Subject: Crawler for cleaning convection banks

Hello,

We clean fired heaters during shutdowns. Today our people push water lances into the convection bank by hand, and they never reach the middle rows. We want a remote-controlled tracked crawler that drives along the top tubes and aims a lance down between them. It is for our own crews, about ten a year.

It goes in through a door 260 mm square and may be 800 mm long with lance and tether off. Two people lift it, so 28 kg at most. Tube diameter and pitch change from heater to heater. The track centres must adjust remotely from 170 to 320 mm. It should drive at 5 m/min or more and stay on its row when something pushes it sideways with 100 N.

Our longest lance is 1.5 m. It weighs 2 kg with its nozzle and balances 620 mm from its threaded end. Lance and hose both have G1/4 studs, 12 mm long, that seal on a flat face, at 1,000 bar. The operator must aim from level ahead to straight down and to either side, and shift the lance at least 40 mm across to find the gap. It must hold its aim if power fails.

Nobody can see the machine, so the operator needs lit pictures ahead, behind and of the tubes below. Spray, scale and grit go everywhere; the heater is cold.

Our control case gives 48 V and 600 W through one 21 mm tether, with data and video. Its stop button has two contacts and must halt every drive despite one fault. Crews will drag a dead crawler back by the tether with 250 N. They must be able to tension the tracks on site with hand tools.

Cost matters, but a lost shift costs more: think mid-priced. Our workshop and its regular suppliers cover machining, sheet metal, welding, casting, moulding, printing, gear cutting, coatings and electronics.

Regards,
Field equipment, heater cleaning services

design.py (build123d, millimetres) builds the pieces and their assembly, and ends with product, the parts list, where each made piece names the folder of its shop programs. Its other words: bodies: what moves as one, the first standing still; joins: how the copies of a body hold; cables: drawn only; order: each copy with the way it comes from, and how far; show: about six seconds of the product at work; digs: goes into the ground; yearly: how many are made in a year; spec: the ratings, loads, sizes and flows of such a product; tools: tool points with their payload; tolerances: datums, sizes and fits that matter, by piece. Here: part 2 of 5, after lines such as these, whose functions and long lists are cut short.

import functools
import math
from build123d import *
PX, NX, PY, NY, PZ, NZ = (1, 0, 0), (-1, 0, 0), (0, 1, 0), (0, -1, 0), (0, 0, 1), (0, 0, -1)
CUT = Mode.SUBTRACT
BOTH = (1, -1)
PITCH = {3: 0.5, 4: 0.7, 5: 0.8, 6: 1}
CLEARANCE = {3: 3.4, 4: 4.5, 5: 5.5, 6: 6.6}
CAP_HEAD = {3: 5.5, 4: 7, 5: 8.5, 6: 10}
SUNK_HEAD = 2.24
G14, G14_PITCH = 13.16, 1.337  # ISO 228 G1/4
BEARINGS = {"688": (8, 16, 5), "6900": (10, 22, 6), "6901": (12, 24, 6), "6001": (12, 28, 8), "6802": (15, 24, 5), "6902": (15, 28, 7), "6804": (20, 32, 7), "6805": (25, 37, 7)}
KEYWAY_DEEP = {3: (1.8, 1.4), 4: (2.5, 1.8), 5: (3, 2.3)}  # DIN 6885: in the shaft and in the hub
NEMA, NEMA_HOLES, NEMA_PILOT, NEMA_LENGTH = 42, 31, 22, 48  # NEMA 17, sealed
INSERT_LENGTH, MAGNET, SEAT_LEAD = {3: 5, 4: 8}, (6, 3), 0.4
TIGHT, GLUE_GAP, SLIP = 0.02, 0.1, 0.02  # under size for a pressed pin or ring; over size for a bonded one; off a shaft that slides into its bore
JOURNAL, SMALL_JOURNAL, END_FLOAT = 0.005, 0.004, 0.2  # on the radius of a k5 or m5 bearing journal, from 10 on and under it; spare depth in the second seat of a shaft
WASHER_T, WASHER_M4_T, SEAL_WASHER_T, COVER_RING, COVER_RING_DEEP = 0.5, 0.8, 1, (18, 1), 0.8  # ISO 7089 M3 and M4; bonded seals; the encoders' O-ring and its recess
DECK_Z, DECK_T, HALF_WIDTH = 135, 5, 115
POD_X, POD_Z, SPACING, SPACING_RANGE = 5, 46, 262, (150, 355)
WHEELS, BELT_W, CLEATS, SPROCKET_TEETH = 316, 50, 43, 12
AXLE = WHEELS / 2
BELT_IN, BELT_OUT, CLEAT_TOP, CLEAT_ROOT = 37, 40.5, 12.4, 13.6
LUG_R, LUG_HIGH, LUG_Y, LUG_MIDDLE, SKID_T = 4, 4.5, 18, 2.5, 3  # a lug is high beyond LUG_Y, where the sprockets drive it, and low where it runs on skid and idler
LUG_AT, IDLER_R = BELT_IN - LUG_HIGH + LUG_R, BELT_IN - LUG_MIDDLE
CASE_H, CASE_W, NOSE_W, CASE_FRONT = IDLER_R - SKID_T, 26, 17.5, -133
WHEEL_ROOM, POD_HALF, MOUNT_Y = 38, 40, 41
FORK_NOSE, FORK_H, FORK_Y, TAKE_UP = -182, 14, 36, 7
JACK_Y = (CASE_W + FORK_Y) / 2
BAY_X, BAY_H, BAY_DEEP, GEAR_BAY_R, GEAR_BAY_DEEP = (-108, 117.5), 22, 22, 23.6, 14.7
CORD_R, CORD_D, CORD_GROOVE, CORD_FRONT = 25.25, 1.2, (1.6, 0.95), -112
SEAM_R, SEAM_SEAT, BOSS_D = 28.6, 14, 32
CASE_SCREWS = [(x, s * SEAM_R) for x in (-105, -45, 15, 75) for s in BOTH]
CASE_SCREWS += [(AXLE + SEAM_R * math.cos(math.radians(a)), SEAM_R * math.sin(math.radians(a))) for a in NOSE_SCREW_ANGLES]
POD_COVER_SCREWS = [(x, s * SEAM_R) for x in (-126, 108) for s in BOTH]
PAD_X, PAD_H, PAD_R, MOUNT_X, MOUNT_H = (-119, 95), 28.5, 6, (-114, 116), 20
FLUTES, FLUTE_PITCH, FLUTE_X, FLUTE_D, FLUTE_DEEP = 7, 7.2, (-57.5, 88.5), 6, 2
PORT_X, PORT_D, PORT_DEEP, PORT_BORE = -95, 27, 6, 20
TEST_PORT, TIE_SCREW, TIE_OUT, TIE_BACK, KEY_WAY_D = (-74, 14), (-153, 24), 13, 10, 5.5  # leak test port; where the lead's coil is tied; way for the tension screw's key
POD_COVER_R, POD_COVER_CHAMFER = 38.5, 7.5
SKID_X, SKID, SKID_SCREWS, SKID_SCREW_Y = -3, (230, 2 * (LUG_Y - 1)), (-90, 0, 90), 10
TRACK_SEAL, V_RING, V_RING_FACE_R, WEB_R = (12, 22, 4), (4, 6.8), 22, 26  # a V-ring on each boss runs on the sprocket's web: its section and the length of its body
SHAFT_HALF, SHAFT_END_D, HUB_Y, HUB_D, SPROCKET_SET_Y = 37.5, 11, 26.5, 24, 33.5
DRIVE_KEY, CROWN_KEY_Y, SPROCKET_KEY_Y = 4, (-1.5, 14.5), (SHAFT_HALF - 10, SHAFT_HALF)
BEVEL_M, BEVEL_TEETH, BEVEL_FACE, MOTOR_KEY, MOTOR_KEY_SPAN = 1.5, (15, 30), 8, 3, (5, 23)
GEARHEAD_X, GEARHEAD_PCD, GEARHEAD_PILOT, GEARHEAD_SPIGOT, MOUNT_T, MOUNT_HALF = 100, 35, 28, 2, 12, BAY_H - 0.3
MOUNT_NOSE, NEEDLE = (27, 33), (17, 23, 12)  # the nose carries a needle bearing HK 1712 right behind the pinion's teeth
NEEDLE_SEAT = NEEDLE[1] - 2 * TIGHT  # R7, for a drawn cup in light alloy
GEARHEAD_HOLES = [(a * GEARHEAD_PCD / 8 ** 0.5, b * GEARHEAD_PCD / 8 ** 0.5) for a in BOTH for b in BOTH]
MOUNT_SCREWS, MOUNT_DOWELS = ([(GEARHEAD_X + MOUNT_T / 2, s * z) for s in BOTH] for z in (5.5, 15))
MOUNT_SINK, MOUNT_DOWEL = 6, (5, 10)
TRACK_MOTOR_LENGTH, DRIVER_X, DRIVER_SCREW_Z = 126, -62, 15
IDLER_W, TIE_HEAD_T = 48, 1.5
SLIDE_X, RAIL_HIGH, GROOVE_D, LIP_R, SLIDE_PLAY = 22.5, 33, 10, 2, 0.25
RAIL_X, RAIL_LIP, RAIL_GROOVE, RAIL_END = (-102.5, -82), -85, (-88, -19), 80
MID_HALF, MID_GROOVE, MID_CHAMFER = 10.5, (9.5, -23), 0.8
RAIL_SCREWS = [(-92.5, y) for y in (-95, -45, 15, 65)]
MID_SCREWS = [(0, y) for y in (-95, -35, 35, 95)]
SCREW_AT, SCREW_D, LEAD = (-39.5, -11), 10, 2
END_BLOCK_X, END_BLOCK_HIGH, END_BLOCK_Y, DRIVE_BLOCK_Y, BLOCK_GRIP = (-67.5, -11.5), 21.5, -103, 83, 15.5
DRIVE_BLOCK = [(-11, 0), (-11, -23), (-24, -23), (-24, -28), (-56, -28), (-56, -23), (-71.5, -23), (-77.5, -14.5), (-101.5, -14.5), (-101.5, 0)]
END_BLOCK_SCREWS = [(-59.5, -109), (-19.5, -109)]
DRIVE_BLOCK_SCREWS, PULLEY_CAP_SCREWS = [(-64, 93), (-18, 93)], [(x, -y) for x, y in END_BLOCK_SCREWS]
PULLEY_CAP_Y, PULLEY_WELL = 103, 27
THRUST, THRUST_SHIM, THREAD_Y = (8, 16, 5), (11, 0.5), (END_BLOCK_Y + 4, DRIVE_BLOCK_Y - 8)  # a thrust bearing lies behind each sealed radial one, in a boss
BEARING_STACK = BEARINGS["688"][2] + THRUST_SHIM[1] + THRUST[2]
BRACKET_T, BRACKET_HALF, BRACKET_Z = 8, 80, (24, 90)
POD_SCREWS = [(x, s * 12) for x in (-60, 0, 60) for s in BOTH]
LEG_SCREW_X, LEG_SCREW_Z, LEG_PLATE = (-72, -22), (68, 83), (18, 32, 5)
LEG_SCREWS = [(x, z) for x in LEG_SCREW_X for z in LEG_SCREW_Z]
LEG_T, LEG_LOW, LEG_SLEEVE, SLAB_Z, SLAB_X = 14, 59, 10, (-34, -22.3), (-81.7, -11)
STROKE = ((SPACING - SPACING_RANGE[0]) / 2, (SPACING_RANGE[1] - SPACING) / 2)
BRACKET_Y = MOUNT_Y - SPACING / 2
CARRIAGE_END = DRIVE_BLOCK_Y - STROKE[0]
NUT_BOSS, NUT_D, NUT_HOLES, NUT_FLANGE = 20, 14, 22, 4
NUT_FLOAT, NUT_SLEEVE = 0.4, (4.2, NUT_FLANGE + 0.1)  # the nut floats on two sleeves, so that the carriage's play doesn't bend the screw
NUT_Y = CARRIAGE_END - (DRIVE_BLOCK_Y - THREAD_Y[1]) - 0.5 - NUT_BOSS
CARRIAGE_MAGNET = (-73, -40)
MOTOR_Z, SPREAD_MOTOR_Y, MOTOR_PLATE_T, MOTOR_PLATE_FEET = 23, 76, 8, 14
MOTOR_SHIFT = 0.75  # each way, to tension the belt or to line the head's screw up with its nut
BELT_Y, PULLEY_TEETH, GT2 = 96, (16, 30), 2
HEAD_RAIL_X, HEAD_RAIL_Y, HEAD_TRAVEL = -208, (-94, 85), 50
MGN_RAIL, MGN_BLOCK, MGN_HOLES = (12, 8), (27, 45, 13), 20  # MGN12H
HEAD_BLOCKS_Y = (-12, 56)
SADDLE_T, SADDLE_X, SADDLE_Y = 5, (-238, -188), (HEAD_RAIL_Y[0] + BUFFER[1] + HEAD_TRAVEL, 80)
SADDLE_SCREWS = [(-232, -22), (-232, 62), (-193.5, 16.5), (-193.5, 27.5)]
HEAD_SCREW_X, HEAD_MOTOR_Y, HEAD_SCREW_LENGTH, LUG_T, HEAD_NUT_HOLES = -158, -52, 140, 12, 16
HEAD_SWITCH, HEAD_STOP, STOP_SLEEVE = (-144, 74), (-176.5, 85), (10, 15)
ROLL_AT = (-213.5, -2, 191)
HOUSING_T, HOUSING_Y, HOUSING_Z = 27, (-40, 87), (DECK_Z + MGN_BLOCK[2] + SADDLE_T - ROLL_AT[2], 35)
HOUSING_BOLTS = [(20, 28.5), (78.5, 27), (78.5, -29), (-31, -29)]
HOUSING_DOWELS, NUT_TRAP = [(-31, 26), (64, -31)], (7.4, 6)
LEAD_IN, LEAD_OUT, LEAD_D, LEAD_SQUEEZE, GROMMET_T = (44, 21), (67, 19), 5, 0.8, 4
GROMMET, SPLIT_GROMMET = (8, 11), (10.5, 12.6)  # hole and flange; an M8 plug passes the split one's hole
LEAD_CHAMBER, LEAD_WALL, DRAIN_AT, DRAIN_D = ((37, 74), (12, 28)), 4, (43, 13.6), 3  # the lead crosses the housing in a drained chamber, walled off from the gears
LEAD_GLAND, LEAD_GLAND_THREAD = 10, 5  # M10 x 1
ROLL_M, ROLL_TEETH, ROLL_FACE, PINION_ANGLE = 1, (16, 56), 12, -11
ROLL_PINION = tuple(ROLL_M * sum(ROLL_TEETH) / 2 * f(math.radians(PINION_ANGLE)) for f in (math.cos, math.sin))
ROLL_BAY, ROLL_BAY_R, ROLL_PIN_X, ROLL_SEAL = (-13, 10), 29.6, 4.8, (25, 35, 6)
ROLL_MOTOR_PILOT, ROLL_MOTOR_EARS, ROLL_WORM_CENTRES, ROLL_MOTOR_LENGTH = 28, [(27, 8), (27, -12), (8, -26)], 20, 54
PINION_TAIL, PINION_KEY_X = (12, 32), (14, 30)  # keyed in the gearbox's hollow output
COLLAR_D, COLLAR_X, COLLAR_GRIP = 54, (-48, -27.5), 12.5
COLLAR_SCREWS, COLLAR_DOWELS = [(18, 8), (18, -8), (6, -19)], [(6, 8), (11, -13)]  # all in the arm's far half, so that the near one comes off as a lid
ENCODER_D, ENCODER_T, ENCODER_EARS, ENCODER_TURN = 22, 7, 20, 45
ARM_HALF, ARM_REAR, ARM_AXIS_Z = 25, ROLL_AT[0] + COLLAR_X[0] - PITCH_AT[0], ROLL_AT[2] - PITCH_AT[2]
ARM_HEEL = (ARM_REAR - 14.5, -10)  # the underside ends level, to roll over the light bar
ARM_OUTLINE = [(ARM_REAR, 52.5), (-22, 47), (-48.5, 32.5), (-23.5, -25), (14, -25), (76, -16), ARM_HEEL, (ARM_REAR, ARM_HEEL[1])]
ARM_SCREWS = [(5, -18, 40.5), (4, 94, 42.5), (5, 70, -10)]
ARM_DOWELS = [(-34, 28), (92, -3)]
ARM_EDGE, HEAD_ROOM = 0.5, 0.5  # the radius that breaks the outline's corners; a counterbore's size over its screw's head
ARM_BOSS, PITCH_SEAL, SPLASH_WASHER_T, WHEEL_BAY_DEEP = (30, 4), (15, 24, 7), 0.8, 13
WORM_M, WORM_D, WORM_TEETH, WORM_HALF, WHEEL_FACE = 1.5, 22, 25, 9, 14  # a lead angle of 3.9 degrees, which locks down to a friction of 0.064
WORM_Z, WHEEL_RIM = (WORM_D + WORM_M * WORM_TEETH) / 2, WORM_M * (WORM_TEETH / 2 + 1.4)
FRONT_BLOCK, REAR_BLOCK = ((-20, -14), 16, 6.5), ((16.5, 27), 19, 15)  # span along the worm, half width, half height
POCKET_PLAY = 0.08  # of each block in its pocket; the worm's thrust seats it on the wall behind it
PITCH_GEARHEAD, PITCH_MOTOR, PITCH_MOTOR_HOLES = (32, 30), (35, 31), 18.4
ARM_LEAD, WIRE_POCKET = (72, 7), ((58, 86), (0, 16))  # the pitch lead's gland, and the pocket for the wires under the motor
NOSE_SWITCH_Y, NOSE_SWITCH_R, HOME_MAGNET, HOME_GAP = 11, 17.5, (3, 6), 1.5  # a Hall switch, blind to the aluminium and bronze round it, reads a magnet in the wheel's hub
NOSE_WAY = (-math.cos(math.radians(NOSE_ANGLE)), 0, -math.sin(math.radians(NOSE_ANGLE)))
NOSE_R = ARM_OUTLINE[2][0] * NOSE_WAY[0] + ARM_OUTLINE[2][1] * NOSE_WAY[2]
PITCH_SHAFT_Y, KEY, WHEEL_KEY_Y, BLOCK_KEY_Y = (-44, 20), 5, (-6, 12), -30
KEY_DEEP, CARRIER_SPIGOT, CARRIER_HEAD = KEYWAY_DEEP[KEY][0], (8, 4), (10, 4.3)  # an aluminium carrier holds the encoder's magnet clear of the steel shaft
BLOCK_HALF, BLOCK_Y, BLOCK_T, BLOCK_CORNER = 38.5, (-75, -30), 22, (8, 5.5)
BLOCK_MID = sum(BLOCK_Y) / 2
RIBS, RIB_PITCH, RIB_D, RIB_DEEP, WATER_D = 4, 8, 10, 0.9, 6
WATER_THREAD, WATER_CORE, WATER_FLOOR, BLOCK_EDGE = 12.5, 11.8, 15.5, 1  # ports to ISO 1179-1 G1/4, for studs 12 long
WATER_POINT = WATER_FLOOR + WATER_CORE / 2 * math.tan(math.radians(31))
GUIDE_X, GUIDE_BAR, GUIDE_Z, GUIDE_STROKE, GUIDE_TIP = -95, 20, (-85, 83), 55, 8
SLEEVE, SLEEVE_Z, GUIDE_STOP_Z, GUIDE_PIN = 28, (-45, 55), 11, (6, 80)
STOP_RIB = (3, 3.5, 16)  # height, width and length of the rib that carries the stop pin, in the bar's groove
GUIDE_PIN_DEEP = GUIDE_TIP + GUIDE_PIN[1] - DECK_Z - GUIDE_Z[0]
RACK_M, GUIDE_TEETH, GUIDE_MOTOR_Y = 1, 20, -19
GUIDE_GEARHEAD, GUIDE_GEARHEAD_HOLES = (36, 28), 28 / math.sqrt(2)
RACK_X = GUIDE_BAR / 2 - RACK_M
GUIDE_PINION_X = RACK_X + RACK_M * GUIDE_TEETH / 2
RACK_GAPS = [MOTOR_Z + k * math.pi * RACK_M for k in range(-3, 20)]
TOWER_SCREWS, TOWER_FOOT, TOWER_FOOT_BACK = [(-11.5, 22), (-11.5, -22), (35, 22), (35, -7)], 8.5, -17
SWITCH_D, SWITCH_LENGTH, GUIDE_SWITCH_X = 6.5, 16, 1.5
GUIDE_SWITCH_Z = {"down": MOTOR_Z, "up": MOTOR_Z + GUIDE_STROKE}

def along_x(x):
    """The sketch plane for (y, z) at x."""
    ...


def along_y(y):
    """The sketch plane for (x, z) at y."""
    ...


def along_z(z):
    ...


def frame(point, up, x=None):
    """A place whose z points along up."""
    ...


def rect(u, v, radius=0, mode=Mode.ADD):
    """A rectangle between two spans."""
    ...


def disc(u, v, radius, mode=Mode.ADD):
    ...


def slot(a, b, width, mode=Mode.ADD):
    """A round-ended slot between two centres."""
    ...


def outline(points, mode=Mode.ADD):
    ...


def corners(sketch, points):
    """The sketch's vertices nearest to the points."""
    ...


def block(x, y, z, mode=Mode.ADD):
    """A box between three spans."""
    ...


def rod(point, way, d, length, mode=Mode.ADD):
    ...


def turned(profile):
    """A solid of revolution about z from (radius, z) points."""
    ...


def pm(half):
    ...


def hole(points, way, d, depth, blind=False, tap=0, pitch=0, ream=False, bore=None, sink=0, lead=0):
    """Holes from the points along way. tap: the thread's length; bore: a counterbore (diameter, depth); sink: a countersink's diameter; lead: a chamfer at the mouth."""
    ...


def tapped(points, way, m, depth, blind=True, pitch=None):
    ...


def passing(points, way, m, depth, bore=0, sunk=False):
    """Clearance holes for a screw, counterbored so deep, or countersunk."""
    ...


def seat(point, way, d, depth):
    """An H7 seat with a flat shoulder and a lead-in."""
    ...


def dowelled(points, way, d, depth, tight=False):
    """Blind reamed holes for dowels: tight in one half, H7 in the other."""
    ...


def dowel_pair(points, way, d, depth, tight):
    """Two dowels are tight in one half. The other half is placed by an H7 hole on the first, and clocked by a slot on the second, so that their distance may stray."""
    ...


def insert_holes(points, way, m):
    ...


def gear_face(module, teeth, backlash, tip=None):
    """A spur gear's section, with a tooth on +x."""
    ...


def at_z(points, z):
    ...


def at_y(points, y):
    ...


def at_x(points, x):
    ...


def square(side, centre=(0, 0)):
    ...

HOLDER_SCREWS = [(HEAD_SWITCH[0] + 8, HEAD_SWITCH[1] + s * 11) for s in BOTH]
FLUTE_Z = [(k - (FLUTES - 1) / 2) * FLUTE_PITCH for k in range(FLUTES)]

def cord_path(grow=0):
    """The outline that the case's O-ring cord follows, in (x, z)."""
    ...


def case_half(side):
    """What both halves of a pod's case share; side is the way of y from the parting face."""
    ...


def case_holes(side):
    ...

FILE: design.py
def make_case_outer():
    with BuildPart() as case:
        add(case_half(-1))
        with BuildSketch(along_y(-CASE_W)):  # cooling pad
            rect(PAD_X, pm(PAD_H), PAD_R)
        extrude(amount=POD_HALF - CASE_W, dir=NY)
        with BuildSketch(along_y(-CASE_W)):
            root_fillets(PAD_X[0])
        extrude(amount=FORK_Y - CASE_W, dir=NY)
        for z in FLUTE_Z:
            with BuildSketch(Plane(origin=(0, FLUTE_DEEP - FLUTE_D / 2 - POD_HALF, z), x_dir=PX, z_dir=NZ)):
                slot((FLUTE_X[0], 0), (FLUTE_X[1], 0), FLUTE_D)
                rect(PAD_X, (0, -FLUTE_D), mode=CUT)
            revolve(axis=Axis((0, FLUTE_DEEP - FLUTE_D / 2 - POD_HALF, z), PX), mode=CUT)
        case_holes(-1)
        seat((PORT_X, -POD_HALF, 0), PY, PORT_D, PORT_DEEP)
        hole([(PORT_X, PORT_DEEP - POD_HALF, 0)], PY, PORT_BORE, POD_HALF - PORT_DEEP - BAY_DEEP)  # spare connector port behind the blanking plug
        tapped(at_y(CASE_SCREWS, 0), NY, 3, 8)
    return case.part


def root_fillets(x, radius=3):
    """The radii where a fork meets its pad."""
    for s in BOTH:
        rect((x - radius, x), (s * FORK_H, s * (FORK_H + radius)))
        disc(x - radius, s * (FORK_H + radius), radius, CUT)


def make_case_inner():
    with BuildPart() as case:
        add(case_half(1))
        with BuildSketch(along_y(CASE_W)):  # mounting pad
            rect(MOUNT_X, pm(MOUNT_H), 3)
        extrude(amount=MOUNT_Y - CASE_W, dir=PY)
        with BuildSketch(along_y(CASE_W)):
            root_fillets(MOUNT_X[0])
        extrude(amount=FORK_Y - CASE_W, dir=PY)
        with BuildSketch(along_y(0)):  # groove for the cord
            cord_path(CORD_GROOVE[0] / 2)
        with BuildSketch(along_y(0), mode=Mode.PRIVATE) as land:
            cord_path(-CORD_GROOVE[0] / 2)
        groove = extrude(amount=CORD_GROOVE[1], dir=PY, mode=Mode.PRIVATE)
        add(groove - extrude(land.sketch, CORD_GROOVE[1], PY, mode=Mode.PRIVATE), mode=CUT)
        with BuildSketch(along_y(SEAM_SEAT)):  # notches for the screw heads
            for x, z in CASE_SCREWS:
                way = (Vector(x - AXLE, z) if x > AXLE else Vector(0, z)).normalized() * 6
                slot((x, z), (x + way.X, z + way.Y), 6.2)
        extrude(amount=CASE_W - SEAM_SEAT, dir=PY, mode=CUT)
        case_holes(1)
        passing(at_y(CASE_SCREWS, 0), PY, 3, SEAM_SEAT)
        tapped([(SLIDE_X - POD_X + x, MOUNT_Y, z) for x, z in POD_SCREWS], NY, 6, 11)
        passing(at_y(MOUNT_SCREWS, MOUNT_Y), NY, 4, MOUNT_Y - BAY_DEEP, bore=MOUNT_SINK)
        dowelled(at_y(MOUNT_DOWELS, BAY_DEEP), PY, MOUNT_DOWEL[0], MOUNT_DOWEL[1] / 2 + 0.7, tight=True)
        tapped(at_y([TEST_PORT], MOUNT_Y), NY, 6, MOUNT_Y - BAY_DEEP, False)
        tapped([(PORT_X, MOUNT_Y, 0)], NY, 12, MOUNT_Y - BAY_DEEP, False, pitch=1)  # bulkhead connector
        tapped([(DRIVER_X, BAY_DEEP, s * DRIVER_SCREW_Z) for s in BOTH], PY, 3, 8)
        for s in BOTH:
            tapped([(SKID_X + x, SKID_SCREW_Y, s * CASE_H) for x in SKID_SCREWS], (0, 0, -s), 3, 6)
    return case.part


def pod_cover(side, window_x, window_h, window_r):
    """A round-ended cover with a window for the case's pad; its back is at y = 0."""
    out, thick = (0, side, 0), POD_HALF - CASE_W
    with BuildPart(mode=Mode.PRIVATE) as cover:
        with BuildSketch(along_y(0)):
            SlotCenterToCenter(WHEELS, 2 * POD_COVER_R)
        extrude(amount=thick, dir=out)
        chamfer(cover.faces().sort_by(Axis.Y)[-1 if side > 0 else 0].edges(), POD_COVER_CHAMFER)
        with BuildSketch(along_y(0)):
            rect((window_x[0] - 0.3, window_x[1] + 0.3), pm(window_h + 0.3), window_r + 0.3)
        extrude(amount=thick, dir=out, mode=CUT)
        with BuildSketch(along_y(0)):  # room for the fork and the sprocket's hub
            rect((FORK_NOSE - 6, window_x[0] + 10), pm(FORK_H + 3.5), 12)
            rect((FORK_NOSE - 1, window_x[0] + 10), pm(FORK_H + 3.5), 3)
            disc(AXLE, 0, WEB_R + 1.5)
        extrude(amount=FORK_Y - CASE_W + 0.3, dir=out, mode=CUT)
        rod((AXLE, 0, 0), out, HUB_D + 2, SHAFT_HALF - CASE_W + 0.5, CUT)
    return cover.part


def make_pod_cover_outer():
    with BuildPart() as cover:
        add(pod_cover(-1, PAD_X, PAD_H, PAD_R))
        tapped(at_y(POD_COVER_SCREWS, 0), NY, 3, 9.5)
    return cover.part


def make_pod_cover_inner():
    with BuildPart() as cover:
        add(pod_cover(1, MOUNT_X, MOUNT_H, 3))
        passing(at_y(POD_COVER_SCREWS, POD_HALF - CASE_W), NY, 3, POD_HALF - CASE_W, bore=4.5)
        # the inner tension screw is turned through this notch; the outer cover comes off by its four screws, with the pod on the robot
        block((-AXLE - POD_COVER_R, FORK_NOSE), (0, JACK_Y - CASE_W + KEY_WAY_D / 2), pm(KEY_WAY_D / 2), CUT)
        tapped(at_y([TIE_SCREW], POD_HALF - CASE_W), NY, 3, 8)
    return cover.part


def make_skid():
    with BuildPart() as skid:
        with BuildSketch():
            RectangleRounded(*SKID, 4)
        extrude(amount=SKID_T)
        passing([(x, SKID_SCREW_Y, SKID_T) for x in SKID_SCREWS], NZ, 3, SKID_T, sunk=True)
    return skid.part


def chamfered(profile, size=0.5):
    """A turned profile with its marked corners (radius, z, True) broken."""
    out = []
    for before, (r, z, *broken), after in zip([profile[-1], *profile], profile, [*profile[1:], profile[0]]):
        for other in (before, after) if broken else ():
            way = Vector(other[0] - r, other[1] - z).normalized() * (size if broken[0] is True else broken[0])
            out.append((round(r + way.X, 3), round(z + way.Y, 3)))
        out += [] if broken else [(r, z)]
    return out


def revolved(profile):
    """Adds a turned body from its (radius, z) profile."""
    with BuildSketch(Plane.XZ, mode=Mode.PRIVATE) as section:
        outline(profile)
    revolve(section.sketch, Axis.Z)


PLUG_PROFILE = chamfered([(0, 0), ((PORT_D - GLUE_GAP) / 2, 0, True), ((PORT_D - GLUE_GAP) / 2, PORT_DEEP, True), (0, PORT_DEEP)])
SPROCKET_PROFILE = chamfered([(V_RING_FACE_R, LUG_Y), (BELT_IN, LUG_Y, True), (BELT_IN, CASE_W - 0.5, True), (WEB_R, CASE_W - 0.5), (WEB_R, 29.5, True), (HUB_D / 2, 29.5), (HUB_D / 2, SHAFT_HALF, True),
                              (SHAFT_END_D / 2, SHAFT_HALF), (SHAFT_END_D / 2, HUB_Y, 0.2), (V_RING_FACE_R, HUB_Y)])
AXLE_R, SHAFT_END_R, IDLER_AXLE_R = BEARINGS["6901"][0] / 2 + JOURNAL, (SHAFT_END_D - SLIP) / 2, (BEARINGS["6001"][0] - SLIP) / 2
DRIVE_SHAFT_PROFILE = chamfered([(0, -SHAFT_HALF), (SHAFT_END_R, -SHAFT_HALF, 0.7), (SHAFT_END_R, -HUB_Y), (AXLE_R, -HUB_Y, 0.15), (AXLE_R, -GEAR_BAY_DEEP), (7.5, -GEAR_BAY_DEEP, 0.3), (7.5, -2, 0.3), (AXLE_R, -2),
                                 (AXLE_R, HUB_Y, 0.15), (SHAFT_END_R, HUB_Y), (SHAFT_END_R, SHAFT_HALF, 0.7), (0, SHAFT_HALF)])
CROWN_KEY_FLOOR, SPROCKET_KEY_FLOOR = (d / 2 - KEYWAY_DEEP[DRIVE_KEY][0] for d in (BEARINGS["6901"][0], SHAFT_END_D))
CROWN_KEYWAY = (CROWN_KEY_Y[0] + DRIVE_KEY / 2, CROWN_KEY_Y[1] - DRIVE_KEY / 2)  # centres of its ends
SPROCKET_KEYWAYS = [(SPROCKET_KEY_Y[0] + DRIVE_KEY / 2, SHAFT_HALF + DRIVE_KEY), (-SHAFT_HALF - DRIVE_KEY, -SPROCKET_KEY_Y[0] - DRIVE_KEY / 2)]
IDLER_SEAT, IDLER_SEAT_R = IDLER_W / 2 - BEARINGS["6001"][2], (BEARINGS["6001"][1] - TIGHT) / 2
IDLER_END_R, IDLER_TREAD = BELT_IN - LUG_HIGH - 0.5, SKID[1] / 2
IDLER_PROFILE = chamfered([(IDLER_SEAT_R, -IDLER_W / 2, True), (IDLER_END_R, -IDLER_W / 2, True), (IDLER_END_R, -IDLER_TREAD), (IDLER_R, -IDLER_TREAD, 1), (IDLER_R, IDLER_TREAD, 1), (IDLER_END_R, IDLER_TREAD),
                           (IDLER_END_R, IDLER_W / 2, True), (IDLER_SEAT_R, IDLER_W / 2, True), (IDLER_SEAT_R, IDLER_SEAT), (12, IDLER_SEAT), (12, -IDLER_SEAT), (IDLER_SEAT_R, -IDLER_SEAT)])
IDLER_AXLE_PROFILE = chamfered([(0, -FORK_Y), (IDLER_AXLE_R, -FORK_Y, True), (IDLER_AXLE_R, FORK_Y, True), (0, FORK_Y)])
SPROCKET_GAP = LUG_R + 0.3


def shaft_keyway(key, floor, ends, side=1):
    """A DIN 6885 keyway, P9, on +x or -x of a shaft along z, between the centres of its ends."""
    with BuildSketch(along_x(side * floor), mode=Mode.PRIVATE) as plan:
        slot((0, ends[0]), (0, ends[1]), key - TIGHT)
    extrude(plan.sketch, key, (side, 0, 0), mode=CUT)


def hub_keyway(key, bore, span):
    """A DIN 6885 keyway on +x of a bore along z."""
    block((0, bore / 2 + KEYWAY_DEEP[key][1]), pm(key / 2), span, CUT)


def make_port_plug():
    with BuildPart() as plug:
        revolved(PLUG_PROFILE)
    return plug.part


def make_sprocket():
    with BuildPart() as sprocket:
        revolved(SPROCKET_PROFILE)
        with BuildSketch(along_z(NOSE_W)):
            with PolarLocations(LUG_AT + LUG_R / 2, SPROCKET_TEETH):
                SlotCenterToCenter(LUG_R, 2 * SPROCKET_GAP)
        extrude(amount=CASE_W - NOSE_W, mode=CUT)
        hub_keyway(DRIVE_KEY, SHAFT_END_D, (HUB_Y, SHAFT_HALF))
        tapped([(HUB_D / 2, 0, SPROCKET_SET_Y)], NX, 4, (HUB_D - SHAFT_END_D) / 2 - 1, False)  # its screw bears on the key
    return sprocket.part


def make_drive_shaft():
    with BuildPart() as shaft:
        revolved(DRIVE_SHAFT_PROFILE)
        shaft_keyway(DRIVE_KEY, CROWN_KEY_FLOOR, CROWN_KEYWAY)
        for ends in SPROCKET_KEYWAYS:  # in line, so that both sprockets meet a lug together
            shaft_keyway(DRIVE_KEY, SPROCKET_KEY_FLOOR, ends)
    return shaft.part


def make_idler():
    with BuildPart() as idler:
        revolved(IDLER_PROFILE)
    return idler.part


def make_idler_axle():
    with BuildPart() as axle:
        revolved(IDLER_AXLE_PROFILE)
        tapped([(-IDLER_AXLE_R, 0, s * JACK_Y) for s in BOTH], PX, 5, 2 * IDLER_AXLE_R, False)
    return axle.part


def make_gearhead_mount():
    """Holds the gearhead and the pinion's two bearings, and walls the greased gears off from the dry motor bay; the gearhead's face is at x = 0."""
    _, outer, wide = BEARINGS["6802"]
    recess, shoulder, end = GEARHEAD_SPIGOT + 0.5, GEARHEAD_SPIGOT + wide + 0.1, MOUNT_NOSE[1]
    on_foot = lambda points: [(x - GEARHEAD_X, BAY_DEEP, z) for x, z in points]
    with BuildPart() as mount:
        with BuildSketch(along_x(0)):
            rect((-MOUNT_HALF, BAY_DEEP), pm(MOUNT_HALF), 1)
        extrude(amount=MOUNT_T, dir=PX)
        rod((0, 0, 0), PX, *MOUNT_NOSE)
        seat((0, 0, 0), PX, GEARHEAD_PILOT, recess)
        seat((recess, 0, 0), PX, outer, shoulder - recess)
        hole([(shoulder, 0, 0)], PX, NEEDLE_SEAT, end - shoulder, ream=True)  # bored right through, in line with the other seats; the needles' cup is pressed in flush
        chamfer(mount.faces().sort_by(Axis.X)[-1].inner_wires()[0].edges(), SEAT_LEAD)
        passing(at_x(GEARHEAD_HOLES, 0), PX, 4, MOUNT_T)
        tapped(on_foot(MOUNT_SCREWS), NY, 4, 7.1)
        dowelled(on_foot(MOUNT_DOWELS), NY, MOUNT_DOWEL[0], MOUNT_DOWEL[1] / 2 + 0.7)  # the dowels set the mesh and take the tooth force
    return mount.part


# Track slides
def make_pod_bracket():
    with BuildPart() as bracket:
        with BuildSketch() as plate:
            rect(pm(BRACKET_HALF), BRACKET_Z)
            chamfer(plate.vertices(), 5)
        extrude(amount=BRACKET_T)
        passing([(x, POD_Z + z, 0) for x, z in POD_SCREWS], PZ, 6, BRACKET_T, sunk=True)
        tapped(at_z(LEG_SCREWS, 0), PZ, 6, BRACKET_T, False)
    return bracket.part


def make_leg_plate():
    """Lies under two screws' heads and clamps the carriage's leg to the bracket."""
    with BuildPart() as plate:
        with BuildSketch():
            RectangleRounded(*LEG_PLATE[:2], 3)
        extrude(amount=LEG_PLATE[2])
        passing([(0, z - sum(LEG_SCREW_Z) / 2, LEG_PLATE[2]) for z in LEG_SCREW_Z], NZ, 6, LEG_PLATE[2])
    return plate.part


def groove(centre, way):
    """A rail's round-bottomed groove, open toward way along x."""
    slot(centre, (centre[0] + way * 20, centre[1]), GROOVE_D, CUT)


def make_outer_rail():
    x, z = RAIL_GROOVE
    with BuildPart() as rail:
        with BuildSketch(along_y(-HALF_WIDTH)) as section:
            rect(RAIL_X, (z, 0))
            rect((RAIL_X[0], RAIL_LIP), (-RAIL_HIGH, z))
            groove(RAIL_GROOVE, 1)
            fillet(corners(section, [(RAIL_X[1], z + GROOVE_D / 2), (RAIL_LIP, z - GROOVE_D / 2), (RAIL_LIP, -RAIL_HIGH)]), LIP_R)
        extrude(amount=HALF_WIDTH + RAIL_END, dir=PY)
        tapped(at_z(RAIL_SCREWS, 0), NZ, 5, 8.5)
    return rail.part


def make_middle_rail():
    x, z = MID_GROOVE
    with BuildPart() as rail:
        with BuildSketch(along_y(-HALF_WIDTH)) as section:
            rect(pm(MID_HALF), (-RAIL_HIGH, 0))
            for s in BOTH:
                groove((s * x, z), s)
            chamfer(corners(section, [(s * MID_HALF, h) for s in BOTH for h in (z + GROOVE_D / 2, z - GROOVE_D / 2, -RAIL_HIGH)]), MID_CHAMFER)
        extrude(amount=2 * HALF_WIDTH, dir=PY)
        tapped(at_z(MID_SCREWS, 0), NZ, 5, 8.5)
    return rail.part

def make_carriage():
    """Runs in the rails' grooves, holds the nut, and reaches down behind the pod's bracket."""
    tongue, leg_y = GROOVE_D - 2 * SLIDE_PLAY, BRACKET_Y + BRACKET_T
    under = DECK_Z - DECK_T
    with BuildPart() as carriage:
        with BuildSketch(along_y(BRACKET_Y)):
            rect(SLAB_X, SLAB_Z)
            rect((SLAB_X[0], END_BLOCK_X[0] - 1), (SLAB_Z[1], -2))
            slot(RAIL_GROOVE, (SLAB_X[0] + 4, RAIL_GROOVE[1]), tongue)
            disc(-MID_GROOVE[0], MID_GROOVE[1], tongue / 2)
            rect((END_BLOCK_X[0], SLAB_X[1]), (SLAB_Z[1], 0), mode=CUT)
        extrude(amount=CARRIAGE_END - BRACKET_Y, dir=PY)
        block((SLAB_X[0], END_BLOCK_X[0] + 7), (END_BLOCK_Y + STROKE[1], CARRIAGE_END), (SLAB_Z[1], -2))  # outer stop
        block((SLAB_X[0], SCREW_AT[0] + 17), (NUT_Y, NUT_Y + NUT_BOSS), (SLAB_Z[1], -2))
        block(SLAB_X, (leg_y, leg_y + LEG_T), (LEG_LOW - under, SLAB_Z[0]))
        for x in (-58, -42):  # gussets
            with BuildSketch(along_x(x)):
                outline([(leg_y + LEG_T, SLAB_Z[0]), (leg_y + LEG_T + 36, SLAB_Z[0]), (leg_y + LEG_T, LEG_LOW - under)])
            extrude(amount=6, dir=PX)
        hole([(SCREW_AT[0], NUT_Y, SCREW_AT[1])], PY, NUT_D + 2 * NUT_FLOAT, NUT_BOSS)
        insert_holes([(SCREW_AT[0] + s * NUT_HOLES / 2, NUT_Y, SCREW_AT[1]) for s in BOTH], PY, 3)
        hole([(x, leg_y + LEG_T, z - under) for x, z in LEG_SCREWS], NY, LEG_SLEEVE + GLUE_GAP, LEG_T)
        hole([(*CARRIAGE_MAGNET, -2)], NZ, MAGNET[0] + GLUE_GAP, MAGNET[1], True, ream=True)
    return carriage.part


def bearing_boss(face, mouth):
    """A boss on a block's inner face, with the seat for the screw's radial and thrust bearing."""
    into = (0, math.copysign(1, face - mouth), 0)
    block((SCREW_AT[0] - 12, SCREW_AT[0] + 12), (face, mouth), (-END_BLOCK_HIGH, 0))
    seat((SCREW_AT[0], mouth, SCREW_AT[1]), into, THRUST[1] + GLUE_GAP, BEARING_STACK)


def make_end_block():
    with BuildPart() as end:
        block(END_BLOCK_X, (-HALF_WIDTH, END_BLOCK_Y), (-END_BLOCK_HIGH, 0))
        bearing_boss(END_BLOCK_Y, THREAD_Y[0])
        rod((SCREW_AT[0], THREAD_Y[0], SCREW_AT[1]), NY, THRUST[0] + 1, BEARING_STACK + 1, CUT)
        passing(at_z(END_BLOCK_SCREWS, -END_BLOCK_HIGH), PZ, 4, END_BLOCK_HIGH, bore=END_BLOCK_HIGH - BLOCK_GRIP)
    return end.part


def pulley_housing(span, screws):
    """A length of the stepped block. The pulley's well is open below, so that it drains"""
    low = DRIVE_BLOCK[1][1]
    with BuildPart(mode=Mode.PRIVATE) as housing:
        with BuildSketch(along_y(span[0])):
            outline(DRIVE_BLOCK)
        extrude(amount=span[1] - span[0], dir=PY)
        block((SCREW_AT[0] - PULLEY_WELL / 2, SCREW_AT[0] + PULLEY_WELL / 2), (BELT_Y - 5.5, SCREW_END + 2), (-RAIL_HIGH, 0), CUT)
        passing(at_z(screws, low), PZ, 4, -low, bore=-low - BLOCK_GRIP)
    return housing.part


def make_drive_block():
    with BuildPart() as drive:
        add(pulley_housing((DRIVE_BLOCK_Y, PULLEY_CAP_Y), DRIVE_BLOCK_SCREWS))
        bearing_boss(DRIVE_BLOCK_Y, THREAD_Y[1])
        rod((SCREW_AT[0], THREAD_Y[1], SCREW_AT[1]), PY, THRUST[0] + 0.6, BELT_Y - THREAD_Y[1], CUT)
    return drive.part


def make_pulley_cap():
    """Closes the drive block's end once the belt has been slipped over the pulley."""
    with BuildPart() as cap:
        add(pulley_housing((PULLEY_CAP_Y, HALF_WIDTH), PULLEY_CAP_SCREWS))
    return cap.part


def make_motor_plate():
    """Stands on the deck; the motor's axis is z."""
    with BuildPart() as plate:
        with BuildSketch() as face:
            rect(pm(NEMA / 2), (-MOTOR_Z, NEMA / 2))
            chamfer(face.vertices().group_by(Axis.Y)[-1], 2)
            Circle(NEMA_PILOT / 2 + MOTOR_SHIFT, mode=CUT)
        extrude(amount=MOTOR_PLATE_T)
        hole(at_z(square(NEMA_HOLES), MOTOR_PLATE_T), NZ, 3 + 2 * MOTOR_SHIFT, MOTOR_PLATE_T)
        tapped([(s * MOTOR_PLATE_FEET / 2, -MOTOR_Z, MOTOR_PLATE_T / 2) for s in BOTH], PY, 4, 8.2)
    return plate.part


# Head
SADDLE_Z = MGN_BLOCK[2]
BLOCK_SCREWS = [p for y in HEAD_BLOCKS_Y for p in square(MGN_HOLES, (HEAD_RAIL_X, y))]


def make_saddle():
    lug_y = (SADDLE_Y[1] - LUG_T, SADDLE_Y[1])
    with BuildPart() as saddle:
        with BuildSketch(along_z(SADDLE_Z)) as plan:
            rect(SADDLE_X, SADDLE_Y)
            rect((SADDLE_X[1], HEAD_SCREW_X + 13), lug_y)
            fillet(corners(plan, [(SADDLE_X[1], lug_y[0])]), 6)
        extrude(amount=SADDLE_T)
        block((HEAD_SCREW_X - 13, HEAD_SCREW_X + 13), lug_y, (SADDLE_Z, MOTOR_Z + 11))  # nut lug
        passing(at_z(BLOCK_SCREWS, SADDLE_Z + SADDLE_T), NZ, 3, SADDLE_T, sunk=True)
        passing(at_z(SADDLE_SCREWS, SADDLE_Z), PZ, 4, SADDLE_T, sunk=True)
        hole([(HEAD_SCREW_X, lug_y[1], MOTOR_Z)], NY, 10.3, LUG_T)
        tapped([(HEAD_SCREW_X + s * HEAD_NUT_HOLES / 2, lug_y[1], MOTOR_Z) for s in BOTH], NY, 3, LUG_T, False)
    return saddle.part


def make_switch_holder():
    with BuildPart() as holder:
        block(pm(6), pm(16), (0, 5))
        block(pm(6), pm(6), (0, MOTOR_Z + 7))
        hole([(-6, 0, MOTOR_Z)], PX, SWITCH_D + 0.2, 12)
        passing([(0, y - HEAD_SWITCH[1], 5) for _, y in HOLDER_SCREWS], NZ, 4, 5)
    return holder.part


def housing_half(side):
    """A block with the gears' bay and the lead's chamber; side is the way of x."""
    out = (side, 0, 0)
    with BuildPart(mode=Mode.PRIVATE) as half:
        with BuildSketch(along_x(0)) as section:
            rect(HOUSING_Y, HOUSING_Z)
            chamfer(section.vertices(), 0.6)
        extrude(amount=HOUSING_T, dir=out)
        with BuildSketch(along_x(0)):
            Circle(ROLL_BAY_R)
            rect((20, 72), (-23, LEAD_CHAMBER[1][0] - LEAD_WALL), 6)
        extrude(amount=abs(ROLL_BAY[side > 0]), dir=out, mode=CUT)
        with BuildSketch(along_x(0)):
            rect(*LEAD_CHAMBER, 5.5)
        extrude(amount=HOUSING_T - GROMMET_T, dir=out, mode=CUT)
    return half.part


def saddle_threads(side):
    tapped([(x - ROLL_AT[0], y - ROLL_AT[1], HOUSING_Z[0]) for x, y in SADDLE_SCREWS if (x - ROLL_AT[0]) * side > 0], PZ, 4, 8.5)


def make_housing_front():
    _, outer, wide = BEARINGS["6805"]
    with BuildPart() as half:
        add(housing_half(-1))
        with BuildSketch(along_x(-HOUSING_T)) as traps:  # captive lock nuts
            with Locations(HOUSING_BOLTS):
                RegularPolygon(NUT_TRAP[0] / 2, 6, major_radius=False)
            fillet(traps.vertices(), 1.1)
        extrude(amount=NUT_TRAP[1], dir=PX, mode=CUT)
        seat((ROLL_BAY[0], 0, 0), NX, outer, wide)
        seat((ROLL_BAY[0], *ROLL_PINION), NX, *BEARINGS["6900"][1:])
        rod((ROLL_BAY[0], *ROLL_PINION), NX, 17, BEARINGS["6900"][2] + 1, CUT)
        hole([(ROLL_BAY[0] - wide, 0, 0)], NX, 32, HOUSING_T + ROLL_BAY[0] - wide)
        seat((-HOUSING_T, 0, 0), PX, *ROLL_SEAL[1:])
        passing(at_x(HOUSING_BOLTS, 0), NX, 4, HOUSING_T)
        dowel_pair(at_x(HOUSING_DOWELS, 0), NX, 4, 8, tight=True)
        hole(at_x([LEAD_IN], -HOUSING_T), PX, GROMMET[0], GROMMET_T)
        saddle_threads(-1)
    return half.part


def turned_by(point, angle):
    a = math.radians(angle)
    return point[0] * math.cos(a) - point[1] * math.sin(a), point[0] * math.sin(a) + point[1] * math.cos(a)


ROLL_ENCODER_SCREWS = [turned_by((0, s * ENCODER_EARS), ENCODER_TURN) for s in BOTH]
ROLL_MOTOR_SCREWS = [(ROLL_PINION[0] + y, ROLL_PINION[1] + z) for y, z in ROLL_MOTOR_EARS]


def cover_ring_recess(point, way):
    """Takes the O-ring that an encoder squeezes by a fifth."""
    rod(point, way, COVER_RING[0] + 2 * COVER_RING[1] + 0.2, COVER_RING_DEEP, CUT)


def make_housing_rear():
    _, outer, wide = BEARINGS["6804"]
    with BuildPart() as half:
        add(housing_half(1))
        with BuildSketch(along_x(HOUSING_T)):  # recess for the encoder and its lead
            Circle(ENCODER_D / 2 + 1)
            slot(*ROLL_ENCODER_SCREWS, 10)
            slot((0, 0), turned_by((25, 0), ENCODER_TURN), 7)
        extrude(amount=ENCODER_T, dir=NX, mode=CUT)
        seat((ROLL_BAY[1], 0, 0), PX, outer, wide + END_FLOAT)
        cover_ring_recess((HOUSING_T - ENCODER_T, 0, 0), NX)
        hole([(ROLL_BAY[1] + wide, 0, 0)], PX, 27, 1, True, ream=True)
        hole([(ROLL_BAY[1] + wide + 1, 0, 0)], PX, 16, HOUSING_T - ENCODER_T - ROLL_BAY[1] - wide - 1)
        hole(at_x([ROLL_PINION], ROLL_BAY[1]), PX, ROLL_MOTOR_PILOT, HOUSING_T - ROLL_BAY[1], ream=True)
        passing(at_x(HOUSING_BOLTS, HOUSING_T), NX, 4, HOUSING_T, bore=8)
        dowel_pair(at_x(HOUSING_DOWELS, 0), PX, 4, 8, tight=False)
        tapped(at_x([LEAD_OUT], HOUSING_T), NX, LEAD_GLAND, GROMMET_T, False, pitch=1)
        hole(at_x([DRAIN_AT], HOUSING_T), NX, DRAIN_D, GROMMET_T)
        tapped(at_x(ROLL_ENCODER_SCREWS, HOUSING_T - ENCODER_T), NX, 3, 6.5)
        tapped(at_x(ROLL_MOTOR_SCREWS, HOUSING_T), NX, 4, 7.5)
        saddle_threads(1)
    return half.part


ROLL_SHAFT_END = HOUSING_T - ENCODER_T - 1
FRONT_JOURNAL, REAR_JOURNAL = (BEARINGS[size][0] / 2 + JOURNAL for size in ("6805", "6804"))
WHEEL_SEAT = (BEARINGS["6805"][0] - SLIP) / 2  # eased, so that bearing and wheel slide along it
COLLAR_PROFILE = chamfered([(0, COLLAR_X[0]), (COLLAR_D / 2, COLLAR_X[0], True), (COLLAR_D / 2, COLLAR_X[1], True), (FRONT_JOURNAL, COLLAR_X[1]), (FRONT_JOURNAL, ROLL_BAY[0]), (WHEEL_SEAT, ROLL_BAY[0] + 1),
                            (WHEEL_SEAT, ROLL_BAY[1], 0.7), (REAR_JOURNAL, ROLL_BAY[1]), (REAR_JOURNAL, ROLL_BAY[1] + 7, True), (6, ROLL_BAY[1] + 7), (6, ROLL_SHAFT_END, 0.3), (0, ROLL_SHAFT_END)])
ROLL_WHEEL_PROFILE = chamfered([(12.5, ROLL_BAY[0], 0.4), (14.4, ROLL_BAY[0]), (14.4, -ROLL_FACE, 0.6), (ROLL_M * (ROLL_TEETH[1] / 2 + 1), -ROLL_FACE), (ROLL_M * (ROLL_TEETH[1] / 2 + 1), 0), (18, 0, 1), (18, ROLL_BAY[1] - 0.5, True), (12.5, ROLL_BAY[1] - 0.5)])
PINION_R, PINION_NECK, PINION_TIP, PINION_NOSE = BEARINGS["6900"][0] / 2, 6.2, ROLL_M * (ROLL_TEETH[0] / 2 + 1), ROLL_BAY[0] - BEARINGS["6900"][2]
ROLL_PINION_PROFILE = chamfered([(0, PINION_NOSE), (PINION_R + JOURNAL, PINION_NOSE, 0.4), (PINION_R + JOURNAL, ROLL_BAY[0]), (PINION_NECK, ROLL_BAY[0]), (PINION_NECK, -ROLL_FACE), (PINION_TIP, -ROLL_FACE), (PINION_TIP, 0),
                                 (PINION_NECK, 0), (PINION_NECK, PINION_TAIL[0], 0.3), (PINION_R - SLIP / 2, PINION_TAIL[0]), (PINION_R - SLIP / 2, PINION_TAIL[1], True), (0, PINION_TAIL[1])])
PINION_KEY_FLOOR, PINION_KEYWAY = PINION_R - KEYWAY_DEEP[MOTOR_KEY][0], (PINION_KEY_X[0] + MOTOR_KEY / 2, PINION_KEY_X[1] - MOTOR_KEY / 2)
GUIDE_FACE, GUIDE_HUB, GUIDE_SHAFT, GUIDE_SET = 16, (8.5, 16), 8, 12
GUIDE_PINION_PROFILE = chamfered([(GUIDE_SHAFT / 2, -GUIDE_FACE / 2), (RACK_M * (GUIDE_TEETH / 2 + 1), -GUIDE_FACE / 2), (RACK_M * (GUIDE_TEETH / 2 + 1), GUIDE_FACE / 2), (GUIDE_HUB[0], GUIDE_FACE / 2), (*GUIDE_HUB, True),
                                  (GUIDE_SHAFT / 2, GUIDE_HUB[1])])
BACKLASH, FINE_BACKLASH = 0.1, 0.04  # off each tooth: of the guides' racks, and of the gears that aim the lance


def make_collar():
    """The arm's collar and the roll shaft in one; z is the roll axis."""
    thick = COLLAR_X[1] - COLLAR_X[0]
    with BuildPart() as collar:
        revolved(COLLAR_PROFILE)
        hole([(0, 0, ROLL_SHAFT_END)], NZ, MAGNET[0] + 0.05, MAGNET[1], True, ream=True)  # the encoder's magnet
        passing(at_z(COLLAR_SCREWS, COLLAR_X[0]), PZ, 5, thick)
        hole(at_z(COLLAR_SCREWS, COLLAR_X[1]), NZ, 9, thick - COLLAR_GRIP, True, ream=True)
        dowelled(at_z(COLLAR_DOWELS, COLLAR_X[0]), PZ, 4, 8, tight=True)
        hole([(0, WHEEL_SEAT, ROLL_PIN_X)], NY, 6, 2 * WHEEL_SEAT)  # H12, for a spring pin
    return collar.part


def toothed(profile, module, teeth, span, backlash):
    """Adds a gear: its turned blank with the tooth gaps cut."""
    revolved(profile)
    gaps = Face(Wire.make_circle(module * (teeth / 2 + 2))) - gear_face(module, teeth, backlash)
    extrude(gaps.moved(Pos(0, 0, span[0])), span[1] - span[0], PZ, mode=CUT)


def make_roll_wheel():
    with BuildPart() as wheel:
        toothed(ROLL_WHEEL_PROFILE, ROLL_M, ROLL_TEETH[1], (-ROLL_FACE, 0), FINE_BACKLASH)
        hole([(*turned_by((0, 18), -PINION_ANGLE), ROLL_PIN_X)], (*turned_by((0, -1), -PINION_ANGLE), 0), 6, 36)
    return wheel.part


def make_roll_pinion():
    """Cut on its own shaft, which runs in a bearing in the front half and in the gearbox's output."""
    with BuildPart() as pinion:
        toothed(ROLL_PINION_PROFILE, ROLL_M, ROLL_TEETH[0], (-ROLL_FACE, 0), FINE_BACKLASH)
        shaft_keyway(MOTOR_KEY, PINION_KEY_FLOOR, PINION_KEYWAY)
    return pinion.part


# Arm
def arm_half(side):
    """One half of the arm, with the pockets for wheel, worm and motor."""
    out = (0, side, 0)
    gearhead_end = REAR_BLOCK[0][1] + PITCH_GEARHEAD[1]
    span = lambda half: (WORM_Z - half, WORM_Z + half)
    with BuildPart(mode=Mode.PRIVATE) as half:
        with BuildSketch(along_y(0)) as plan:
            outline(ARM_OUTLINE)
            fillet(corners(plan, [ARM_HEEL]), 7)
            fillet(corners(plan, [ARM_OUTLINE[k] for k in (0, 2, 3, -1)]), ARM_EDGE)
        extrude(amount=ARM_HALF, dir=out)
        with BuildSketch(along_y(0)):
            Circle(WHEEL_RIM + 1)
            rect((FRONT_BLOCK[0][1] - 0.5, 0), (10, WORM_Z + 8.2), 2.5)
            rect((-WORM_HALF - 1, REAR_BLOCK[0][0] + 5), (10, WORM_Z + WORM_D / 2 + WORM_M + 1), 2.5)
        extrude(amount=WHEEL_BAY_DEEP, dir=out, mode=CUT)
        for (x0, x1), wide, high in (FRONT_BLOCK, REAR_BLOCK):
            with BuildSketch(along_y(0)):
                rect((x0, x1 + POCKET_PLAY) if x1 < 0 else (x0 - POCKET_PLAY, x1), span(high + POCKET_PLAY / 2), 2.2)
            extrude(amount=wide + POCKET_PLAY / 2, dir=out, mode=CUT)
        with BuildSketch(along_y(0)):
            rect((REAR_BLOCK[0][1] - 3, gearhead_end + 5), span(PITCH_GEARHEAD[0] / 2 + 0.6), 2.5)
        extrude(amount=PITCH_GEARHEAD[0] / 2 + 0.5, dir=out, mode=CUT)
        with BuildSketch(along_y(0)):
            rect((gearhead_end - 2, gearhead_end + PITCH_MOTOR[1] + 1.5), span(PITCH_MOTOR[0] / 2 + 0.6), 2.5)
        extrude(amount=PITCH_MOTOR[0] / 2 + 0.5, dir=out, mode=CUT)
    return half.part


def arm_holes(side):
    out = (0, side, 0)
    _, outer, wide = BEARINGS["6902"]
    seat((0, side * WHEEL_BAY_DEEP, 0), out, outer, wide + END_FLOAT * (side < 0))
    dowel_pair(at_y(ARM_DOWELS, 0), out, 4, 8, tight=side > 0)


BEARING_END = WHEEL_BAY_DEEP + BEARINGS["6902"][2]


def make_arm_left():
    with BuildPart() as half:
        add(arm_half(-1))
        rod((0, -ARM_HALF, 0), NY, *ARM_BOSS)
        arm_holes(-1)
        hole([(0, -BEARING_END, 0)], NY, 22, ARM_HALF + ARM_BOSS[1] - BEARING_END)
        seat((0, -ARM_HALF - ARM_BOSS[1], 0), PY, *PITCH_SEAL[1:])
        for m, x, z in ARM_SCREWS:
            hole([(x, -ARM_HALF, z)], PY, CLEARANCE[m], ARM_HALF, bore=(CAP_HEAD[m] + HEAD_ROOM, m))
    return half.part


def make_arm_right():
    with BuildPart() as half:
        add(arm_half(1))
        arm_holes(1)
        tapped([(ARM_REAR, y, ARM_AXIS_Z + z) for y, z in COLLAR_SCREWS], NX, 5, 8.8)
        dowelled([(ARM_REAR, y, ARM_AXIS_Z + z) for y, z in COLLAR_DOWELS], NX, 4, 8)
        hole([(0, BEARING_END, 0)], PY, 22, 1, True, ream=True)
        hole([(0, BEARING_END + 1, 0)], PY, 17, ARM_HALF - BEARING_END - 1)
        for m, x, z in ARM_SCREWS:
            tapped([(x, 0, z)], PY, m, 12)
        tapped(at_y([turned_by((s * ENCODER_EARS, 0), ENCODER_TURN) for s in BOTH], ARM_HALF), NY, 3, 6.5)
        motor_bay = PITCH_MOTOR[0] / 2 + 0.5
        with BuildSketch(along_y(0)):
            rect(*WIRE_POCKET, 2.5)
        extrude(amount=motor_bay, dir=PY, mode=CUT)
        tapped(at_y([ARM_LEAD], ARM_HALF), NY, LEAD_GLAND, ARM_HALF - motor_bay, False, pitch=1)
        cover_ring_recess((0, ARM_HALF, 0), NY)
        hole([(NOSE_WAY[0] * NOSE_R, NOSE_SWITCH_Y, NOSE_WAY[2] * NOSE_R)], tuple(-w for w in NOSE_WAY), SWITCH_D + 0.1, NOSE_R - NOSE_SWITCH_R + 0.3, True)
    return half.part


def worm_block(span, wide, high):
    with BuildSketch(along_y(0), mode=Mode.PRIVATE) as section:
        rect(span, pm(high), 2.5)
    extrude(section.sketch, wide, both=True)


def make_worm_front_block():
    span = FRONT_BLOCK[0]
    with BuildPart() as lug:
        worm_block(*FRONT_BLOCK)
        hole([(span[1], 0, 0)], NX, 8, span[1] - span[0], ream=True)
    return lug.part


def make_worm_rear_block():
    span = REAR_BLOCK[0]
    with BuildPart() as lug:
        worm_block(*REAR_BLOCK)
        hole([(span[0], 0, 0)], PX, 12, span[1] - span[0], ream=True)
        passing(at_x(square(PITCH_MOTOR_HOLES), span[0]), PX, 3, span[1] - span[0], sunk=True)
    return lug.part


PITCH_R = BEARINGS["6902"][0] / 2 + JOURNAL
PITCH_SHAFT_PROFILE = chamfered([(0, PITCH_SHAFT_Y[0]), (PITCH_R, PITCH_SHAFT_Y[0], 0.7), (PITCH_R, -WHEEL_BAY_DEEP), (9.5, -WHEEL_BAY_DEEP, 0.3), (9.5, -WHEEL_FACE / 2, 0.3),
                                 (PITCH_R, -WHEEL_FACE / 2), (PITCH_R, PITCH_SHAFT_Y[1], 0.7), (0, PITCH_SHAFT_Y[1])])
BLOCK_SET_Y, BLOCK_SET_DEEP = -38.5, 2  # the set screw's tip stands in a pocket of the shaft, so that the block can't walk off
KEYWAYS = [(WHEEL_KEY_Y[0] + KEY / 2, WHEEL_KEY_Y[1] - KEY / 2), (PITCH_SHAFT_Y[0] - KEY, BLOCK_KEY_Y - KEY / 2)]


def make_pitch_shaft():
    with BuildPart() as shaft:
        revolved(PITCH_SHAFT_PROFILE)
        for side, ends in zip(BOTH, KEYWAYS):
            shaft_keyway(KEY, 7.5 - KEY_DEEP, ends, side)
        hole([(PITCH_R, 0, BLOCK_SET_Y)], NX, 5.2, BLOCK_SET_DEEP + JOURNAL, True, ream=True)
        hole([(0, 0, PITCH_SHAFT_Y[1])], NZ, CARRIER_SPIGOT[0] + GLUE_GAP, CARRIER_SPIGOT[1], True, ream=True)
    return shaft.part


RIB_Y = [BLOCK_MID + (k - (RIBS - 1) / 2) * RIB_PITCH for k in range(RIBS)]


WATER_PORTS = [((-BLOCK_HALF, BLOCK_MID, 0), PX), ((0, BLOCK_Y[0], 0), PY)]  # the lance's, and the inlet on the pitch axis


def water_port(mouth, way):
    """The fitting's shoulder seals on the block's flat face, 20 across, with the bonded or copper ring of a 1000 bar coupling."""
    bore = turned([(0, 0), (G14 / 2, 0), (G14 / 2, WATER_THREAD), (WATER_CORE / 2, WATER_THREAD), (WATER_CORE / 2, WATER_FLOOR), (0, WATER_POINT)])
    add(bore.moved(frame(mouth, way)), mode=CUT)


def make_lance_block():
    dx, dy = BLOCK_CORNER
    half = [(BLOCK_HALF - dx, BLOCK_Y[0]), (BLOCK_HALF, BLOCK_Y[0] + dy), (BLOCK_HALF, BLOCK_Y[1] - dy), (BLOCK_HALF - dx, BLOCK_Y[1])]
    with BuildPart() as lance:
        with BuildSketch():
            outline(half + [(-x, y) for x, y in half[::-1]])
        extrude(amount=BLOCK_T / 2, both=True)
        chamfer(lance.edges().filter_by(Axis.Z, reverse=True), BLOCK_EDGE)
        for y in RIB_Y:
            rod((-BLOCK_HALF, y, BLOCK_T / 2 + RIB_D / 2 - RIB_DEEP), PX, RIB_D, 2 * BLOCK_HALF, CUT)
        with BuildSketch(along_y(BLOCK_Y[1])):  # the shaft's bore and keyway
            Circle(7.5)
            rect((-12, 0), pm(KEY / 2), 2.1)
        extrude(amount=BLOCK_Y[1] - PITCH_SHAFT_Y[0], dir=NY, mode=CUT)
        for port in WATER_PORTS:
            water_port(*port)
        hole([(-BLOCK_HALF, BLOCK_MID, 0)], PX, WATER_D, BLOCK_HALF + 2, True)
        hole([(0, BLOCK_Y[0], 0)], PY, WATER_D, BLOCK_MID - BLOCK_Y[0], True)
        hole([(BLOCK_HALF, BLOCK_SET_Y, 0)], NX, 5, BLOCK_HALF - 7, tap=BLOCK_HALF - 7, pitch=PITCH[5], bore=(CLEARANCE[5], 21))  # set screw
    return lance.part


# Guides
def make_guide_tower():
    half, room = SLEEVE / 2, GUIDE_BAR / 2 + SLIDE_PLAY
    motor = (GUIDE_PINION_X, MOTOR_Z)
    with BuildPart() as tower:
        block(pm(half), pm(half), SLEEVE_Z)
        block((TOWER_FOOT_BACK, GUIDE_PINION_X + NEMA / 2), (GUIDE_MOTOR_Y, 2 * half), (0, TOWER_FOOT))
        block((TOWER_FOOT_BACK, GUIDE_PINION_X - NEMA / 2), (-2 * half, 0), (0, TOWER_FOOT))
        block((GUIDE_PINION_X - NEMA / 2, GUIDE_PINION_X + NEMA / 2), (GUIDE_MOTOR_Y, -half), (0, MOTOR_Z + NEMA / 2))
        with BuildSketch(along_y(room)):  # post for the two switches
            slot(*[(GUIDE_SWITCH_X, z) for z in GUIDE_SWITCH_Z.values()], 12)
        extrude(amount=half + 8 - room, dir=PY)
        rod((-half, 0, GUIDE_STOP_Z), NX, 10, 3)
        block(pm(room), pm(room), SLEEVE_Z, CUT)
        block((-room, STOP_RIB[0] - room), pm(STOP_RIB[1] / 2), (GUIDE_STOP_Z - STOP_RIB[2] / 2, GUIDE_STOP_Z + STOP_RIB[2] / 2))
        rod((motor[0], GUIDE_MOTOR_Y, motor[1]), PY, NEMA_PILOT + 0.4, -half - GUIDE_MOTOR_Y, CUT)
        rod((motor[0], -half, motor[1]), PY, RACK_M * (GUIDE_TEETH + 2) + 1, SLEEVE, CUT)
        for x, z in square(GUIDE_GEARHEAD_HOLES, motor):
            rod((x, -half, z), PY, 6.5, 3 * half, CUT)  # the driver's way
        passing(at_y(square(GUIDE_GEARHEAD_HOLES, motor), -half), NY, 3, -half - GUIDE_MOTOR_Y)
        passing(at_z(TOWER_SCREWS, TOWER_FOOT), NZ, 4, TOWER_FOOT)
        hole([(GUIDE_SWITCH_X, half + 8, z) for z in GUIDE_SWITCH_Z.values()], NY, SWITCH_D + 0.2, 12)
        hole([(-half - 3, 0, GUIDE_STOP_Z)], PX, 4 + GLUE_GAP, 7 + STOP_RIB[0])
    return tower.part


def make_guide_bar():
    half = GUIDE_BAR / 2
    flank = math.tan(math.radians(20))
    gap = lambda depth: (math.pi * RACK_M / 2 + BACKLASH) / 2 - depth * flank
    with BuildPart() as bar:
        with BuildSketch(along_x(0)) as face:
            rect(pm(half), GUIDE_Z)
            chamfer(face.vertices().group_by(Axis.Y)[0], 5)
        extrude(amount=half, both=True)
        block((-half, 3 - half), pm(3), GUIDE_Z, CUT)
        with BuildSketch(along_x(-half)):  # the stop pin's slot
            slot((0, GUIDE_STOP_Z + 0.2), (0, GUIDE_STOP_Z + GUIDE_STROKE - 0.2), 4.4)
        extrude(amount=8, dir=PX, mode=CUT)
        with BuildSketch(along_y(0)):  # rack
            for z in RACK_GAPS:
                outline([(RACK_X - depth, z + s * gap(depth)) for depth, s in ((-1.2 * RACK_M, -1), (1.25 * RACK_M, -1), (1.25 * RACK_M, 1), (-1.2 * RACK_M, 1))])
        extrude(amount=half, both=True, mode=CUT)
        hole([(0, 0, GUIDE_Z[0])], PZ, GUIDE_PIN[0] - 0.1, GUIDE_PIN_DEEP, True)
        hole([(GUIDE_SWITCH_X, half, GUIDE_SWITCH_Z["up"])], NY, 3, 9, True, tap=9, pitch=PITCH[3], sink=SUNK_HEAD * 3)  # both switches see this screw's head
    return bar.part

def make_guide_pinion():
    with BuildPart() as pinion:
        toothed(GUIDE_PINION_PROFILE, RACK_M, GUIDE_TEETH, pm(GUIDE_FACE / 2), BACKLASH)
        tapped([(GUIDE_HUB[0], 0, GUIDE_SET)], NX, 4, GUIDE_HUB[0] - GUIDE_SHAFT / 2 + 0.7, False)
    return pinion.part
